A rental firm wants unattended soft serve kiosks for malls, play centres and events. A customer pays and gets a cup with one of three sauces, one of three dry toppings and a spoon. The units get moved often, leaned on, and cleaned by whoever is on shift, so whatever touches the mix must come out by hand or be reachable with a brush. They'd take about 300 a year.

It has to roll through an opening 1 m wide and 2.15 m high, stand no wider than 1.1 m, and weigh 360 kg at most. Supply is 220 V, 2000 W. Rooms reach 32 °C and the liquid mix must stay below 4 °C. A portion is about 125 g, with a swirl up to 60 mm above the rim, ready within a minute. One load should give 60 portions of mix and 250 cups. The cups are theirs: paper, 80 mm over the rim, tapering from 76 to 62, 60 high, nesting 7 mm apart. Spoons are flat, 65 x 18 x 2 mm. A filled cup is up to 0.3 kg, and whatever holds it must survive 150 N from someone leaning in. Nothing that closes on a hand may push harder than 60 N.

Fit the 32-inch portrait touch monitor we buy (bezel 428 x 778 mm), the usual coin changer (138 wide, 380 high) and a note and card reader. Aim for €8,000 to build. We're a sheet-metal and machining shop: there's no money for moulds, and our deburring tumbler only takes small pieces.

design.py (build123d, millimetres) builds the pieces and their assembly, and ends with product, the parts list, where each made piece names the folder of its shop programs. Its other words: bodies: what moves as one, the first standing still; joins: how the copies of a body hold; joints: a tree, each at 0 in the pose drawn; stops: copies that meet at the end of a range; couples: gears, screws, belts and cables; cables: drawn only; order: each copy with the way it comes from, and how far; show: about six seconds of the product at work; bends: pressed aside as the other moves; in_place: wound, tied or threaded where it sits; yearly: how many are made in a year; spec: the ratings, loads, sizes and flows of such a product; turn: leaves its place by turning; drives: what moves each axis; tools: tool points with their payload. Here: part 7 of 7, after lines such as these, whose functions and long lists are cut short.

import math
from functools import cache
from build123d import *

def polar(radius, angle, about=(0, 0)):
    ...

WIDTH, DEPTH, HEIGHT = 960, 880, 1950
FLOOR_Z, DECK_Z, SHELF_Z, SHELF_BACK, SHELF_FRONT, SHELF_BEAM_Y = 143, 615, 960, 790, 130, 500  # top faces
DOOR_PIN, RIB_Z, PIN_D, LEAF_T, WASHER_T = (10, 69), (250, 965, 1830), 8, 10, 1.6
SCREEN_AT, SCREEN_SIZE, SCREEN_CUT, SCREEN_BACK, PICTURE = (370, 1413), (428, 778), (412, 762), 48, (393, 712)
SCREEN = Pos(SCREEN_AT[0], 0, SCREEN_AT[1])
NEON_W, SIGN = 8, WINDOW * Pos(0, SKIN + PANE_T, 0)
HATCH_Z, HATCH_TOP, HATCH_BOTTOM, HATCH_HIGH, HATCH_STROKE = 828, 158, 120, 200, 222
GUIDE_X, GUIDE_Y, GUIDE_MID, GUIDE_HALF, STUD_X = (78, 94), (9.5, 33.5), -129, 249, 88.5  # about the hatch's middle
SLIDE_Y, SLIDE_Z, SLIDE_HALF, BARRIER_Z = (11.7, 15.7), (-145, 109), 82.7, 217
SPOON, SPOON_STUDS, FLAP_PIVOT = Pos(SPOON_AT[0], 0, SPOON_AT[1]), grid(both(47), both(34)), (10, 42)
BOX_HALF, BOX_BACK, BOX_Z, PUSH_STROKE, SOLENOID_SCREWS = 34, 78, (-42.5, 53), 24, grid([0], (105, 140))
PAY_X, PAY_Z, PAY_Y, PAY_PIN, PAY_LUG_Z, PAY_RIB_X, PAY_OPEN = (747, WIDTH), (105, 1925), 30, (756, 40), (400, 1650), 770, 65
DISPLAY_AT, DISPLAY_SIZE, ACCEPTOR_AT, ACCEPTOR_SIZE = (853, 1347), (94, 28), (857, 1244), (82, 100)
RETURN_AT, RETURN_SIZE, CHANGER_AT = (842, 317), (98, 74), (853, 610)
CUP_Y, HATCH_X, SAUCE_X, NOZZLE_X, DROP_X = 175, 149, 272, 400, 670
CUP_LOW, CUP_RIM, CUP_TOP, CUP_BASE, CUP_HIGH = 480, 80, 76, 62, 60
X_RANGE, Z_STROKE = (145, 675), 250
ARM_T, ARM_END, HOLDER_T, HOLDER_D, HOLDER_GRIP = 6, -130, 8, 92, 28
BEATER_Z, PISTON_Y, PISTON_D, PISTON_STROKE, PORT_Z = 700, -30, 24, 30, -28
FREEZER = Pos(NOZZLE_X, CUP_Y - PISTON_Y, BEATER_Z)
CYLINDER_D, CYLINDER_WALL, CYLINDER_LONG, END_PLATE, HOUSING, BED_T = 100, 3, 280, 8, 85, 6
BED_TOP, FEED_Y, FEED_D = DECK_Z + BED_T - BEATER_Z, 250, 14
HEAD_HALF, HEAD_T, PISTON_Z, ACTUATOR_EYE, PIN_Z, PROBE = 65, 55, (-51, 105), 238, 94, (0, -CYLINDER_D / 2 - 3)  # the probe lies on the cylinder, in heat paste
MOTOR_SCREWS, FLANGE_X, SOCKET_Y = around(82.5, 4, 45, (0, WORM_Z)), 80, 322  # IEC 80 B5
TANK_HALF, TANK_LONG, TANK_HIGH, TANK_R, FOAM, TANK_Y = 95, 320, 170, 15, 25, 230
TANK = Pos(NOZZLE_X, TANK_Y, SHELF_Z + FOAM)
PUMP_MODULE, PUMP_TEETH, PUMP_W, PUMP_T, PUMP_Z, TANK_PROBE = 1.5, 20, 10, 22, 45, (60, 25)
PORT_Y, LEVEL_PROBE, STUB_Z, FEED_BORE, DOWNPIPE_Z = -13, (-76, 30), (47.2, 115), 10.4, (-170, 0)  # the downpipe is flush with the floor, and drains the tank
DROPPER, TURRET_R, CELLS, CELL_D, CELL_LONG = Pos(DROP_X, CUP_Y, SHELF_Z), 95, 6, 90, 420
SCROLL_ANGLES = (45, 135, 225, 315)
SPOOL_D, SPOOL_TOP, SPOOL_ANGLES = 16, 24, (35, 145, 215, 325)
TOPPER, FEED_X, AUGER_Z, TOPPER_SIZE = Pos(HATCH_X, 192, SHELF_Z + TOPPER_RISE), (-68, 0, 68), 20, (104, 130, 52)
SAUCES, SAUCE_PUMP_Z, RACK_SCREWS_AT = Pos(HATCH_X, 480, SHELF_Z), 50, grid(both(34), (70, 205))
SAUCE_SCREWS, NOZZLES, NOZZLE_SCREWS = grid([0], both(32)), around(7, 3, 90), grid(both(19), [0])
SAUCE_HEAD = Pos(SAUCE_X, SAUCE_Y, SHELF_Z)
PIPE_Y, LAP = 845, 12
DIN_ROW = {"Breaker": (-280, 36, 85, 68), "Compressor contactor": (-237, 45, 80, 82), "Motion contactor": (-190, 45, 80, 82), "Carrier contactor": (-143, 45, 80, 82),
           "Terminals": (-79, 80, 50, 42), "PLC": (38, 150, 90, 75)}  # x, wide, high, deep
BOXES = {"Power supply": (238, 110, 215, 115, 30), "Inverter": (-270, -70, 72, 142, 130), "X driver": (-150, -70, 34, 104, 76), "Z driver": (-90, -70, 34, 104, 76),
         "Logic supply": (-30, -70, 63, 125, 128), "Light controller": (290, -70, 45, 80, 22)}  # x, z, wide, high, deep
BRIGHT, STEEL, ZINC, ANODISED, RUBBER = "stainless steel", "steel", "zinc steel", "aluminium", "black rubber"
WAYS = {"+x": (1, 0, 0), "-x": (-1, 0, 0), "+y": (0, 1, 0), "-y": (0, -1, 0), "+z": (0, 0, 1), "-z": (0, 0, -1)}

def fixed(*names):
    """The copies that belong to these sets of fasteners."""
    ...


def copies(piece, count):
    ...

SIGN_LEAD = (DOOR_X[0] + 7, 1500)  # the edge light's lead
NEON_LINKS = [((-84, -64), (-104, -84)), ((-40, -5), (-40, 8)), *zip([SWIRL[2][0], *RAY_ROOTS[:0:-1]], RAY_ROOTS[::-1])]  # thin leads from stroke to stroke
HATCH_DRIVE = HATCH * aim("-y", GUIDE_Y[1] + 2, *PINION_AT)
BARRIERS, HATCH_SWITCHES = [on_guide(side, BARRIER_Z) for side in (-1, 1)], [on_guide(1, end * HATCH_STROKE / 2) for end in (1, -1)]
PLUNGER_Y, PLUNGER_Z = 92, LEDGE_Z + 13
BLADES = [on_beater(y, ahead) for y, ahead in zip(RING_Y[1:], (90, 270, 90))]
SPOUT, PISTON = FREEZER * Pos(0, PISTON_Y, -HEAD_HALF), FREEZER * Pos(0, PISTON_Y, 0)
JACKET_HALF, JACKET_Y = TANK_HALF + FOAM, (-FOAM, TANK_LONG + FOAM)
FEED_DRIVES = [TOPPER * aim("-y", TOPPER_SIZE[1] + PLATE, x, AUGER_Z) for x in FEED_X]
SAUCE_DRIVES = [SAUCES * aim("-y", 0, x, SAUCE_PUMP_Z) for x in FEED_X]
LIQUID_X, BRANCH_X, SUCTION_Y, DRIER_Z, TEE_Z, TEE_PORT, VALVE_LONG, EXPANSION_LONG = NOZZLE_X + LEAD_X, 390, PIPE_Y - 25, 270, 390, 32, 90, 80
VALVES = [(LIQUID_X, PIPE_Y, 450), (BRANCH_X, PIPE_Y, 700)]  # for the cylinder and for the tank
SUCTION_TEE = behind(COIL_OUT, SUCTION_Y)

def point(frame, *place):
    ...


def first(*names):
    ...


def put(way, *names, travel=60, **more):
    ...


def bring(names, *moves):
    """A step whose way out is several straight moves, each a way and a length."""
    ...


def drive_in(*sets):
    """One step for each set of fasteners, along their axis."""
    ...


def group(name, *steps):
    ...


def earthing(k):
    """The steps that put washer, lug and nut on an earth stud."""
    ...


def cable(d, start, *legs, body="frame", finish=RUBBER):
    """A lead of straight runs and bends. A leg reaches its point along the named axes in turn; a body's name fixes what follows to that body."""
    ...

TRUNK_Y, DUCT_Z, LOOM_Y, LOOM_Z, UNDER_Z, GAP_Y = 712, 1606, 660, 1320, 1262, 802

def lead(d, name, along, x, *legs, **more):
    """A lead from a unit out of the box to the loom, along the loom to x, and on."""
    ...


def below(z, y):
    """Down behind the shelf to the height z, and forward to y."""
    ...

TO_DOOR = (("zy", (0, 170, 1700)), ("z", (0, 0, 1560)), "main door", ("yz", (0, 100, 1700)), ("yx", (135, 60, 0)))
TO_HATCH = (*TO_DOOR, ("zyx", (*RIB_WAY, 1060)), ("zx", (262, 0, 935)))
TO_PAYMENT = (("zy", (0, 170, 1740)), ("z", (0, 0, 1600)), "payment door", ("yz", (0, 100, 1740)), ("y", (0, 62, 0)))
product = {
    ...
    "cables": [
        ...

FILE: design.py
        lead(3, "PLC", 14, NOZZLE_X + TANK_PROBE[0], ("zy", point(TANK, 0, TANK_LONG + FOAM + 8, TANK_PROBE[1]))),
        lead(3, "PLC", 54, NOZZLE_X + LEVEL_PROBE[0], ("zy", point(TANK, 0, JACKET_Y[1] + 10, LEVEL_PROBE[1]))),
        lead(3, "PLC", 22, 270, *below(670, 526), ("x", (NOZZLE_X - 42, 0, 0)), ("zxy", point(FREEZER, 0, CYLINDER_LONG + END_PLATE + 8, PROBE[1]))),
        lead(4, "PLC", 66, 560, ("zy", (0, PIPE_Y, UNDER_Z)), ("zx", (LIQUID_X + 62, 0, VALVES[0][2] + 46))),
        lead(4, "PLC", 62, 540, ("zy", (0, PIPE_Y, UNDER_Z)), ("zx", (BRANCH_X + 62, 0, VALVES[1][2] + 46))),
        lead(3, "Compressor contactor", 6, 486, ("zy", (0, GAP_Y, UNDER_Z)), ("zx", (LIQUID_X + 10, 0, TEE_Z + TEE_PORT))),
        lead(3, "Compressor contactor", 18, 250, ("zy", (0, SUCTION_Y, UNDER_Z)), ("zx", (SUCTION_TEE[0] - 50, 0, SUCTION_TEE[2]))),
        *[lead(3, "Driver board", f"auger {k + 1}", point(at)[0], ("y", (0, 440, 0)), ("zy", point(at, 0, 0, -96))) for k, at in enumerate(FEED_DRIVES)],
        *[lead(3, "Driver board", f"sauce {k + 1}", point(at)[0] + 8, ("y", (0, 556, 0)), ("zy", point(at, 0, 0, -58))) for k, at in enumerate(SAUCE_DRIVES)],
        *[cable(7, point(SAUCES, x, 138, 236), ("zyx", point(SAUCES, x - 15, -14, 280)), ("z", (0, 0, SHELF_Z + SAUCE_PUMP_Z + 34)), finish="#f0ede4 plastic") for x in FEED_X],
        *[cable(7, point(SAUCES, x + 15, -14, SAUCE_PUMP_Z + 34), ("zyx", (266, 400, 1190 + 12 * k)), ("yxz", point(SAUCE_HEAD, *NOZZLES[k], 20)), finish="#f0ede4 plastic") for k, x in enumerate(FEED_X)],
        lead(7, "Terminals", 15, 70, *TO_DOOR, ("zx", (SCREEN_AT[0] - 70, 0, 1480)), ("z", point(SCREEN, 0, 0, 113))),
        lead(5, "PLC", 30, 78, *TO_DOOR, ("zx", (SCREEN_AT[0] - 25, 0, 1470)), ("z", point(SCREEN, 0, 0, 113))),
        cable(6, point(SCREEN, 25, 63, 113), ("zy", point(SCREEN, 0, SCREEN_BACK, 40)), body="main door"),
        cable(5, point(SCREEN, 70, 63, 113), ("z", point(SCREEN, 0, 0, -118)), body="main door"),
        lead(4, "Driver board", "spoon", 86, *TO_DOOR, ("zy", (0, 110, 1300)), ("xz", point(SPOON, 0, 0, PLUNGER_Z + 13))),
        lead(5, "Driver board", "hatch", 94, *TO_HATCH, ("zy", point(HATCH_DRIVE, 0, 0, -13)), ("x", point(HATCH_DRIVE, 68, 0, 0))),
        lead(3, "PLC", 38, 102, *TO_HATCH, ("yzx", point(BARRIERS[1], 0, 5, 4.5))),
        cable(3, point(BARRIERS[1], 0, 0, 9), ("yzx", (HATCH_X - STUD_X, 60, 950)), ("zy", point(BARRIERS[0], 0, 0, 9)), body="main door"),
        lead(3, "PLC", 46, 110, *TO_HATCH, ("zy", (0, 65, 835)), "hatch", ("xz", (200, 0, HATCH_Z + SLIDE_Z[1] + 4)), ("y", (0, SLIDE_Y[1] + 1, 0))),
        lead(4, "PLC", 34, 98, *TO_HATCH, ("zy", point(HATCH_DRIVE, 0, 5, -16)), ("x", point(HATCH_DRIVE, 68, 0, 0))),
        lead(4, "Carrier contactor", -12, 106, *TO_HATCH, ("yzx", point(HATCH_SWITCHES[0], 0, 5, 4.5))),
        *[lead(3, "PLC", 42 + 8 * k, 114, *TO_HATCH, ("yzx", point(at, 5, 5, 4.5))) for k, at in enumerate(HATCH_SWITCHES)],
        lead(4, "Light controller", 0, 118, *TO_HATCH, ("zx", point(SIGN, -119, 0, -35)), ("y", point(SIGN, 0, 10, 0))),
        *[cable(1.5, point(SIGN, a[0] + side, 10, a[1] + side), ("yxz", point(SIGN, b[0] + side, 17 + side, b[1] + side)), ("y", point(SIGN, 0, 10, 0)), body="main door", finish=core)
          for a, b in NEON_LINKS for side, core in ((-1, RUBBER), (1, "red plastic"))],
        lead(4, "Light controller", 8, 62, *TO_DOOR[:-1], ("yx", (28, 28, 0)), ("zxy", (SIGN_LEAD[0], 0, SIGN_LEAD[1]))),
        lead(4, "Terminals", 21, 800, *TO_PAYMENT, ("zyx", (DISPLAY_AT[0], 42, 1480)), ("z", (0, 0, DISPLAY_AT[1] + 9.5))),

        lead(6, "Terminals", 27, 808, *TO_PAYMENT, ("zx", (ACCEPTOR_AT[0] + 20, 0, 1500)), ("z", (0, 0, ACCEPTOR_AT[1] + 190))),
        lead(6, "Terminals", 33, 794, *TO_PAYMENT, ("z", (0, 0, CHANGER_AT[1] + 190))),
    ],
    # Set screws, the stays' nuts, and the screws of the beater, its drive and the compressor go in with thread locker.
    "order": [
        # The cabinet is welded and coated first
        first("Base rail-1"), put("+x", "Base front", *copies("Base cross tube", 2)), put("+x", "Base rail-2"), put("-z", *copies("Caster boss", 4)),
        group("floor", first("Floor"), drive_in("floor nuts", "shield nuts")), put("+z", "@floor"),
        put("+z", "Hinge post", *copies("Deck leg", 2), *copies("Duct cheek", 2)), group("deck", first("Deck"), drive_in("bed nuts", "liner nuts")), put("+z", "@deck"),
        put("-x", "Left side"), put("+x", "Shelf beam"),
        group("shelf", first("Shelf"), drive_in("shelf nuts", "tie nuts", "nozzle nuts", "lamp nuts"), put("-z", "Earth stud-4")), put("+z", "@shelf"),
        group("right side", first("Right side"), put("+y", "Lock keeper", "Stay stud-2"), put("-x", "Lock switch tab")), put("+x", "@right side"),
        group("back", first("Back"), drive_in("panel nuts"), put("+y", *copies("Plate standoff", 6))), put("+y", "@back"),
        group("roof", first("Roof"), drive_in("post nuts")), put("+z", "@roof"), put("-y", *copies("Main hinge leaf", 3)), put("+y", "Switch panel"), put("+x", "Hold plate-1"),
        put("-y", *copies("Rivet nut M6", 4), *copies("Rivet nut M5", 4), travel=400), *earthing(4),
        put("+y", "Cord gland"), bring(["Gland nut"], ("-y", 300), ("+x", 60)),
        *[put("-z", f"Caster-{k}", f"Caster wheel-{2 * k - 1}", f"Caster wheel-{2 * k}") for k in (1, 2, 3, 4)],
        # Compressor and condenser, through the service opening
        bring(["Air filter"], ("-z", 45), ("+y", 420)), bring(["Compressor"], ("+z", 80), ("+x", 40), ("+y", 400)),
        bring(fixed("compressor")[::2], ("+z", 35), ("-y", 600)), bring(fixed("compressor")[1::2], ("+z", 85), ("+y", 300)),
        bring(["Condenser", "Fan"], ("+z", 76), ("+y", 280)), bring(fixed("condenser"), ("+z", 90), ("+y", 250)),
        # Freezer
        group("freezer",
              first("Freezing cylinder"), put("+y", "Evaporator coil", travel=340), put("+z", "Feed stub"), put("-y", "Freezer front plate"), put("+y", "Freezer rear plate"), put("+y", "Seal housing"),
              put("-z", "Freezer bed"), put("+z", "Freezer cover", travel=200), put("+y", "Temperature probe-1"),
              put("-y", "Beater seal", travel=300),
              put("-y", *copies("Head stud", 4)),
              group("socket", first("Drive socket"), put("+z", "Socket key")),
              group("drive", first("Reducer", "Worm wheel", "Worm"), put("+x", "Beater motor", "Beater rotor"), drive_in("beater motor"),
                    *[bring([nut], ("+x", 14), ("+y" if y > 0 else "-y", 80)) for nut, (y, _) in zip(fixed("beater motor nuts"), MOTOR_SCREWS)],
                    put("-y", "@socket", travel=110), put("+y", "Socket washer"), drive_in("socket"), put("-y", "Drive bracket"), drive_in("reducer")),
              put("+y", "Centring sleeve", travel=100), put("+y", "@drive", travel=100), drive_in("drive bracket")),
        bring(["@freezer"], ("+z", 2), ("-y", 700)), *drive_in("bed"),
        # Mix tank
        group("tank",
              first("Tank trough"), put("-y", "Tank front"), put("+y", "Tank rear"), put("-z", "Downpipe"), put("+y", "Pump hub"), put("-y", *copies("Pump stud", 2)),
              put("-z", "Cold sleeve", travel=180), put("-z", "Cooling loop", travel=180), put("+z", "Tank rim"), put("-z", "Tank jacket", travel=220), put("-y", "Jacket front"),
              group("jacket rear", first("Jacket rear"), drive_in("pump plate nuts")), put("+y", "@jacket rear"),
              {"put": ["Tank foam-1"], "in_place": "poured"}, put("+y", "Temperature probe-2", "Level probe", "Pump seal"),
              group("pump drive", first("Pump motor", "Pump motor output"), put("-y", "Pump motor plate"), drive_in("pump motor"), put("-y", "Pump shaft"), drive_in("pump shaft")),
              put("+y", "@pump drive"), drive_in("pump plate"),
              group("pump", first("Pump body"), put("-y", "Pump pin"), put("-y", "Pump O-ring"), put("-z", "Pickup tube"), put("+z", "Check valve")),
              put("-y", "@pump", travel=48), put("-y", "Pump drive gear", travel=30), put("-y", "Pump idler gear", travel=30),
              group("feed", first("Feed tube"), put("-z", *copies("Feed plug", 2)), put("-z", *copies("Feed seal", 2))), put("+z", "@feed", travel=200),
              group("pump cover", first("Pump cover"), put("+z", "Air tube"), put("+z", "Air jet"), put("-y", "Relief valve")),
              bring(["@pump cover"], ("-y", 27), ("+z", 170)), put("-y", *copies("Thumb nut", 2), travel=20),
              group("lid", first("Tank lid"), put("+z", "Lid knob"), drive_in("knob"), put("+z", "Lid lagging")), put("+z", "@lid")),
        bring(["@tank"], ("+z", 175), ("-y", 700)), {"put": ["Freezer foam-1"], "in_place": "poured"},
        *[bring([name], (way, 30), ("-y", 500)) for name, way in zip(copies("Feed sleeve", 2), ("+x", "-x"))],
        group("liner", first("Liner"), put("-y", *copies("Grommet", 3))), put("-y", "@liner", travel=400), *drive_in("liner", "tank"), bring(["Bed lagging"], ("-z", 30), ("-y", 400)),
        # Refrigerant lines, brazed by torch
        group("suction side", first("Suction tee"), put("-y", "Outlet line"), put("+z", "Pressure regulator"), put("+z", "Link line"), put("-z", "Suction line"), put("-x", "Low pressure switch")),
        put("+y", "@suction side", travel=380),
        group("liquid side",
              first("Liquid line"), put("+z", "Filter drier"), put("+z", "Liquid tee"), put("-y", "Pressure switch"), put("+z", "Solenoid valve-1"), put("+z", "Expansion valve-1"),
              put("+z", "Inlet line"), put("-x", "Branch line"), put("+z", "Solenoid valve-2"), put("+z", "Expansion valve-2"), put("+z", "Tank line")),
        bring(["@liquid side"], ("+y", 14), ("+z", 30), ("+y", 380)), put("+y", "Discharge line", *copies("Service valve", 2), travel=200),
        *[{**first(name), "in_place": "opened"} for name in ("Outlet lagging", "Link lagging", "Suction lagging")],
        # Controls
        group("controls",
              first("Electrical plate"), put("+y", *copies("Board standoff", 6), "Earth stud-1"), drive_in("plate nuts", "cover nuts"), put("-z", "Cable entry"),
              put("-y", "DIN rail"), drive_in("din rail"), put("-y", *DIN_ROW), put("-y", *BOXES),
              drive_in("boxes"), earthing(1), put("-y", "Driver board"), drive_in("board")),
        put("-y", "@controls", travel=900), *drive_in("electrical plate"), put("-y", "Electrical cover", travel=900), *drive_in("electrical cover"),
        # Serving chamber and cup carrier
        bring(["UV lamp", "Chamber lamp"], ("-z", 10), ("-y", 400)), *drive_in("lamps"),
        group("carrier",
              first("X beam"), put("-y", "X rail", "X block"), drive_in("x rail"), put("-y", "Buffer-1", "Buffer-2", "Home sensor-1"), put("+y", "Sensor nut-1"),
              group("x drive", first("X motor", "X rotor"), put("-y", "X pulley"), drive_in("x pulley")), put("+y", "@x drive"), drive_in("x motor"), put("-y", "Idler spacer"),
              group("idler", first("Idler wheel"), put("-y", "Idler bearing inner-1", "Idler bearing outer-1"), put("+y", "Idler bearing inner-2", "Idler bearing outer-2")),
              put("-y", "@idler"), put("+y", "Idler nut plate"), drive_in("idler"), {"put": ["X belt-1"], "in_place": "wound"},
              put("-y", "X carriage"), drive_in("x block"), bring(["Belt clamp"], ("+z", 4), ("-y", 60)), drive_in("belt clamp"),
              put("-y", *copies("Guard spacer", 3)), put("-y", "Belt guard"), drive_in("guard"), put("-y", "Z column"), drive_in("column"),
              put("-y", "Z rail", "Z block"), drive_in("z rail"), put("-y", "Buffer-3", "Home sensor-2"), put("+y", "Sensor nut-2"),
              put("+y", "Cable bracket"), drive_in("cable bracket"), put("-x", "Carriage grommet"),
              group("nut", first("Z slider"), put("-z", "Lead nut"), drive_in("lead nut")), put("-y", "@nut"), drive_in("z block"),
              group("z drive", first("Z motor", "Z rotor"), put("+z", "Z motor plate"), drive_in("z motor"), put("+z", "Coupling")), put("-z", "@z drive"), drive_in("z motor plate"),
              put("+z", "Lead screw", travel=330), group("z head", first("Z bearing plate"), put("-z", "Top buffer")), put("+z", "@z head"), drive_in("z bearing plate"),
              put("+z", "Z bearing inner", "Z bearing outer"), put("-y", "Arm"), drive_in("arm"), put("+z", "Cup holder"), drive_in("holder"), put("+z", "Cup sensor"), drive_in("cup sensor"),
              put("+y", *copies("Beam spacer", 4))),
        put("-y", "@carrier", travel=400), *drive_in("x beam"),
        group("shield", first("Shield"), drive_in("tray nuts")), bring(["@shield"], ("+z", 1), ("-y", 200)), *drive_in("shield"), put("-y", "Waste tub", "Cash box", travel=200),
        group("tray", first("Drip tray"), put("-z", "Drain spigot")), put("-y", "@tray", travel=200), *drive_in("tray"),
        # Beater and dispense head, as at each cleaning
        group("beater",
              first("Beater shaft"), put("-y", "Beater hub"), put("-y", "Beater ring-3"), put("-y", "Beater ring-2"), put("-y", "Beater ring-1"),
              put("+x", "Beater helix-1"), put("-x", "Beater helix-2"), put("-y", "End pusher"), drive_in("end pusher"),
              *[{**first(f"{name}-{k + 1}"), "from": tuple(at.z_axis.direction), "travel": 30} for k, at in enumerate(BLADES) for name in ("Blade cushion", "Scraper blade", "Blade screw")]),
        put("-y", "@beater", travel=480), put("-y", "Head switch", travel=150), *drive_in("head switch"),
        group("head",
              first("Dispense head"), put("+y", "Head seal"), put("+y", "Idler rod"),
              group("nozzle", first("Nozzle"), put("+z", "Nozzle seal")), put("-z", "@nozzle"), drive_in("nozzle"),
              group("piston", first("Piston"), put("-z", "Piston seal", travel=70), put("-z", "Seat seal")), put("+z", "@piston", travel=130),
              put("+z", "Valve actuator", "Actuator rod"), put("-x", "Release screw")),
        put("-y", "Actuator spacer", travel=150), put("-y", "@head", travel=360), put("-y", *copies("Hand nut", 4), travel=100), *drive_in("actuator"), bring(["Cup"], ("+z", 40), ("-y", 150)),
        # Dispensers
        group("sauces", first("Sauce rack"), drive_in("sauce pump nuts"), *[put("-y", f"Sauce pump-{k}", f"Sauce rotor-{k}", travel=80) for k in (1, 2, 3)], drive_in("sauce pumps")),
        bring(["@sauces"], ("+z", 30), ("-y", 650)), bring(fixed("sauce rack"), ("+z", 130), ("-y", 750)), bring(copies("Sauce bottle", 3), ("+z", 100), ("-y", 620)),
        group("nozzles", first("Nozzle plate"), put("+z", *copies("Sauce nozzle", 3), travel=100)), bring(["@nozzles"], ("+z", 110), ("-y", 150)), *drive_in("nozzle plate"),
        group("toppings",
              group("feed drive", first("Feed motor plate"), *[put("+y", f"Feed motor-{k}", f"Feed motor output-{k}") for k in (1, 2, 3)], drive_in("feed motors"),
                    *[[put("-y", f"Auger-{k}"), *drive_in(f"auger {k}")] for k in (3, 2, 1)]),
              first("Topping block"), put("+y", "@feed drive", travel=140), drive_in("feed plate"), put("-y", "Funnel"), drive_in("funnel"), put("-y", "Topping flaps"),
              put("-y", "Flap bar"), drive_in("flaps"), put("-y", "Funnel cover"), drive_in("funnel cover")),
        bring(copies("Topping spacer", 4), ("+z", 30), ("-y", 300)), bring(["@toppings"], ("+z", 85), ("-y", 400)), *drive_in("topping block"),
        *[bring(copies(name, 3), ("+z", 20), ("-y", 400)) for name in ("Canister", "Canister lid")],
        group("dropper",
              first("Separator plate"), put("-z", "Separator motor", "Separator motor output"), drive_in("separator motor"), put("-z", "Stack sensor", "Scroll sensor"), drive_in("stack sensor"),
              group("marked scroll", first("Scroll-2"), {**first("Scroll magnet"), "from": (*polar(1, SCROLL_ANGLES[1]), 0), "travel": 50}),
              put("-z", "@marked scroll"), put("-z", "Scroll-1", "Scroll-3", "Scroll-4"),
              put("+z", *copies("Scroll pulley", 4), "Separator pulley"), drive_in("separator pulley"),
              *[{**first(f"Scroll pin-{k + 1}"), "from": (*polar(1, angle), 0), "travel": 30} for k, angle in enumerate(SCROLL_ANGLES)],
              {"put": ["Scroll belt-1"], "in_place": "wound"}, put("+z", "Cup guide"),
              put("+z", *copies("Hanger", 3)), drive_in("hanger feet"), put("+z", "Dropper deck"), drive_in("hanger tops"),
              put("-z", "Turret motor", "Turret motor output"), drive_in("turret motor"), put("+z", "Turret hub"), drive_in("turret hub"), put("-z", "Index sensor"), put("-z", "Sensor nut-5"),
              put("+z", "Turret base disc"), drive_in("turret disc", "index marks"), put("+z", *copies("Cup tube", CELLS)), put("+z", "Turret top disc"), put("+z", "Cup stack", travel=560)),
        bring(["@dropper"], ("+z", 170), ("-y", 400)),
        *[{**first(f"Turret spool-{k + 1}"), "path": [(*polar(5, angle), 0), (0, 0, 460)]} for k, angle in enumerate(SPOOL_ANGLES)], bring(fixed("dropper"), ("+z", 480), ("-x", 130), ("-y", 450)),
        # Doors
        group("post", first("Door post"), put("-y", *copies("Payment hinge leaf", 2), "Lift stop"), put("+y", "Latch block", "Post tie"), put("-x", "Hold plate-2"),
              put("-y", "Main door pad"), put("-x", "Door switch"), bring(["Sensor nut-3"], ("+x", 28), ("+y", 40))),
        put("-y", "@post", travel=110), *drive_in("post"), bring(fixed("tie"), ("-z", 15), ("+x", 40), ("-y", 200)), put("-y", "Main door gasket", "Payment door gasket", travel=100),
        put("-y", "Stop button", "Service key", *copies("Hold button", 2)), bring(copies("Switch nut", 3), ("+y", 45), ("+x", 80), ("-y", 200)),
        bring(["Switch nut-4"], ("+y", 45), ("-x", 80), ("-y", 200)), put("-y", "Payment door pad"), put("-y", *copies("Hinge washer", 5), travel=100),
        put("-y", "Stay eye-1", travel=100), *drive_in("stay"), put("-y", "Stay eye-3"), put("-y", "Stay nut-2"),
        group("main door",
              first("Door skin"), put("-y", *fixed("window studs", "hatch studs", "spoon studs")), put("+x", "Door rim-1"), put("-x", "Door rim-2"), put("+y", *copies("Door rib", 3), "Strike", travel=100),
              bring(["Stay stud-1", "Earth stud-2"], ("+z", 35), ("+y", 80)), bring(copies("Hinge pin", 3), ("+z", 21), ("+y", 60)), put("+y", *copies("Door cap", 2)),
              *[bring([name], ("-z", 15), ("+y", 80)) for name in ("Stay eye-2", "Stay nut-1")], earthing(2), bring(["Door grommet"], ("+z", 35), ("+y", 80)),
              put("-y", "Edge light", "Window trim", "Spoon frame"), put("-y", "Screen", "Screen glass"), put("+y", *copies("Screen bracket", 2)), drive_in("screen"),
              put("+y", "Computer"), put("+y", "Service panel", "Service screen"), drive_in("computer"),
              put("+y", "Window pane"), put("+y", "Window clamp ring"), drive_in("window"), put("+y", "Neon swirl", "Neon cup", "Neon drip", *copies("Neon ray", 3)),
              put("+y", "Hatch frame"), put("+y", *copies("Guide spacer", 2)),
              group("hatch", first("Hatch"), put("+y", "Hatch rack"), drive_in("rack"), put("+z", "Sensing edge"), put("+y", "Hatch magnet"), put("+x", "Hatch guide-1"), put("-x", "Hatch guide-2")),
              put("+y", "@hatch"), drive_in("guides"),
              group("hatch drive", first("Hatch motor", "Hatch motor output"), put("-y", "Hatch motor plate"), drive_in("hatch motor"), put("-y", "Hatch pinion"), drive_in("pinion")),
              put("+y", "@hatch drive"), drive_in("hatch drive"), put("+y", *copies("Light barrier", 2), *copies("Hatch switch", 2)), drive_in("left barrier", "right barrier", "shut switch", "open switch"),
              group("spoons",
                    first("Spoon box"), drive_in("left pivot nut", "right pivot nut"), put("-z", "Spoon floor"), put("+z", "Spoon ledge"), put("+z", "Spoon deflector"), put("+z", *copies("Spoon gate strip", 2)), put("+z", "Spoon magazine"),
                    put("-y", "Spoon flap"), drive_in("left pivot", "right pivot"),
                    group("pusher", first("Spoon solenoid", "Spoon plunger"), put("-y", "Spoon pusher"), drive_in("pusher")), put("+y", "@pusher", travel=100), drive_in("solenoid")),
              put("+y", "@spoons"), drive_in("spoon box")),
        {**bring(["@main door"], ("+z", 19), ("-x", 250)), "turn": {"at": (*DOOR_PIN, 0), "axis": WAYS["-z"], "angle": 90}},
        bring(["Latch body", "Latch pin"], ("+x", 55), ("-y", 200)),
        group("payment door",
              first("Payment skin"), put("-y", *fixed("changer studs")), put("+y", "Payment rim"), put("+y", "Payment rib"), put("-x", "Earth stud-3", travel=20), earthing(3),
              put("+y", *copies("Payment lug", 2), *copies("Coin chute", 2), *copies("Payment cap", 2)), put("+y", "Cash chute"),
              put("+z", "Hinge pin-4", "Hinge pin-5", travel=24),
              put("-y", "Display", "Display window"), put("-y", "Acceptor base", "Acceptor bezel"), put("-y", "Lock housing", "Lock handle", travel=80),
              put("-y", "Coin plate", "Coin ring", "Coin slot", "Coin lever"), put("-y", "Coin return cup"), put("+y", "Stay eye-4"), drive_in("return cup", "fronts", "lock stay"),
              put("+y", "Note stacker", "Coin changer"), drive_in("changer")),
        {**bring(["@payment door"], ("+z", 19), ("-y", 200)), "turn": {"at": (*PAY_PIN, 0), "axis": WAYS["-z"], "angle": PAY_OPEN}},
        bring(["Lock cam"], ("+y", 8), ("-x", 40), ("+y", 600), ("-x", 160)), bring(fixed("cam"), ("+y", 600), ("-x", 200)),
        *[bring([name], ("+y", 600), ("-x", 200)) for name in ("Lock switch", "Sensor nut-4")],
        group("rear panel", first("Louvre panel"), put("-y", "Air duct"), put("-y", "Lower insect screen", "Upper insect screen")), put("+y", "@rear panel", travel=110), *drive_in("panel"),
    ],
    "show": [
        {"move": {"X": DROP_X - NOZZLE_X, "turret": 60, "fan": 720}, "seconds": 0.7},
        {"move": {"Z": Z_STROKE, "separator": 360}, "seconds": 0.6},
        {"move": {"Z": 0}, "seconds": 0.5},
        {"move": {"X": 0}, "seconds": 0.6},
        {"move": {"Z": 60, "piston": PISTON_STROKE, "beater": 180, "pump shaft": 360}, "seconds": 0.4},
        {"move": {"Z": 0, "beater": 720, "pump shaft": 1440}, "seconds": 0.8},
        {"move": {"piston": 0, "X": SAUCE_X - NOZZLE_X}, "seconds": 0.4},
        {"move": {"Z": Z_STROKE, "sauce rotor 1": 360}, "seconds": 0.6},
        {"move": {"X": HATCH_X - NOZZLE_X}, "seconds": 0.4},
        {"move": {"auger 2": 360, "spoon pusher": PUSH_STROKE}, "seconds": 0.4},
        {"move": {"hatch": -HATCH_STROKE, "spoon pusher": 0}, "seconds": 1},
    ],
    "spec": {"size": [WIDTH, None, HEIGHT], "grams": 320000, "volts": 220, "watts": 2000,
             "loads": [{"on": "Cup holder-1", "newtons": 150, "way": WAYS["-z"], "at": (NOZZLE_X, CUP_Y - HOLDER_D / 2 + 5, CUP_LOW + HOLDER_GRIP + HOLDER_T)},
                       {"in": "Freezing cylinder-1", "bar": 1.5}, {"joint": "beater", "newton_metres": 33}],
             "flows": [{"of": "ice cream mix", "bar": 1.5, "in": point(FREEZER, 0, FEED_Y, 160), "out": point(PISTON, 0, 0, -HEAD_HALF - 16),
                        "open": {"piston": PISTON_STROKE}, "shut": {"piston": 0}, "bore": 8}]},
}
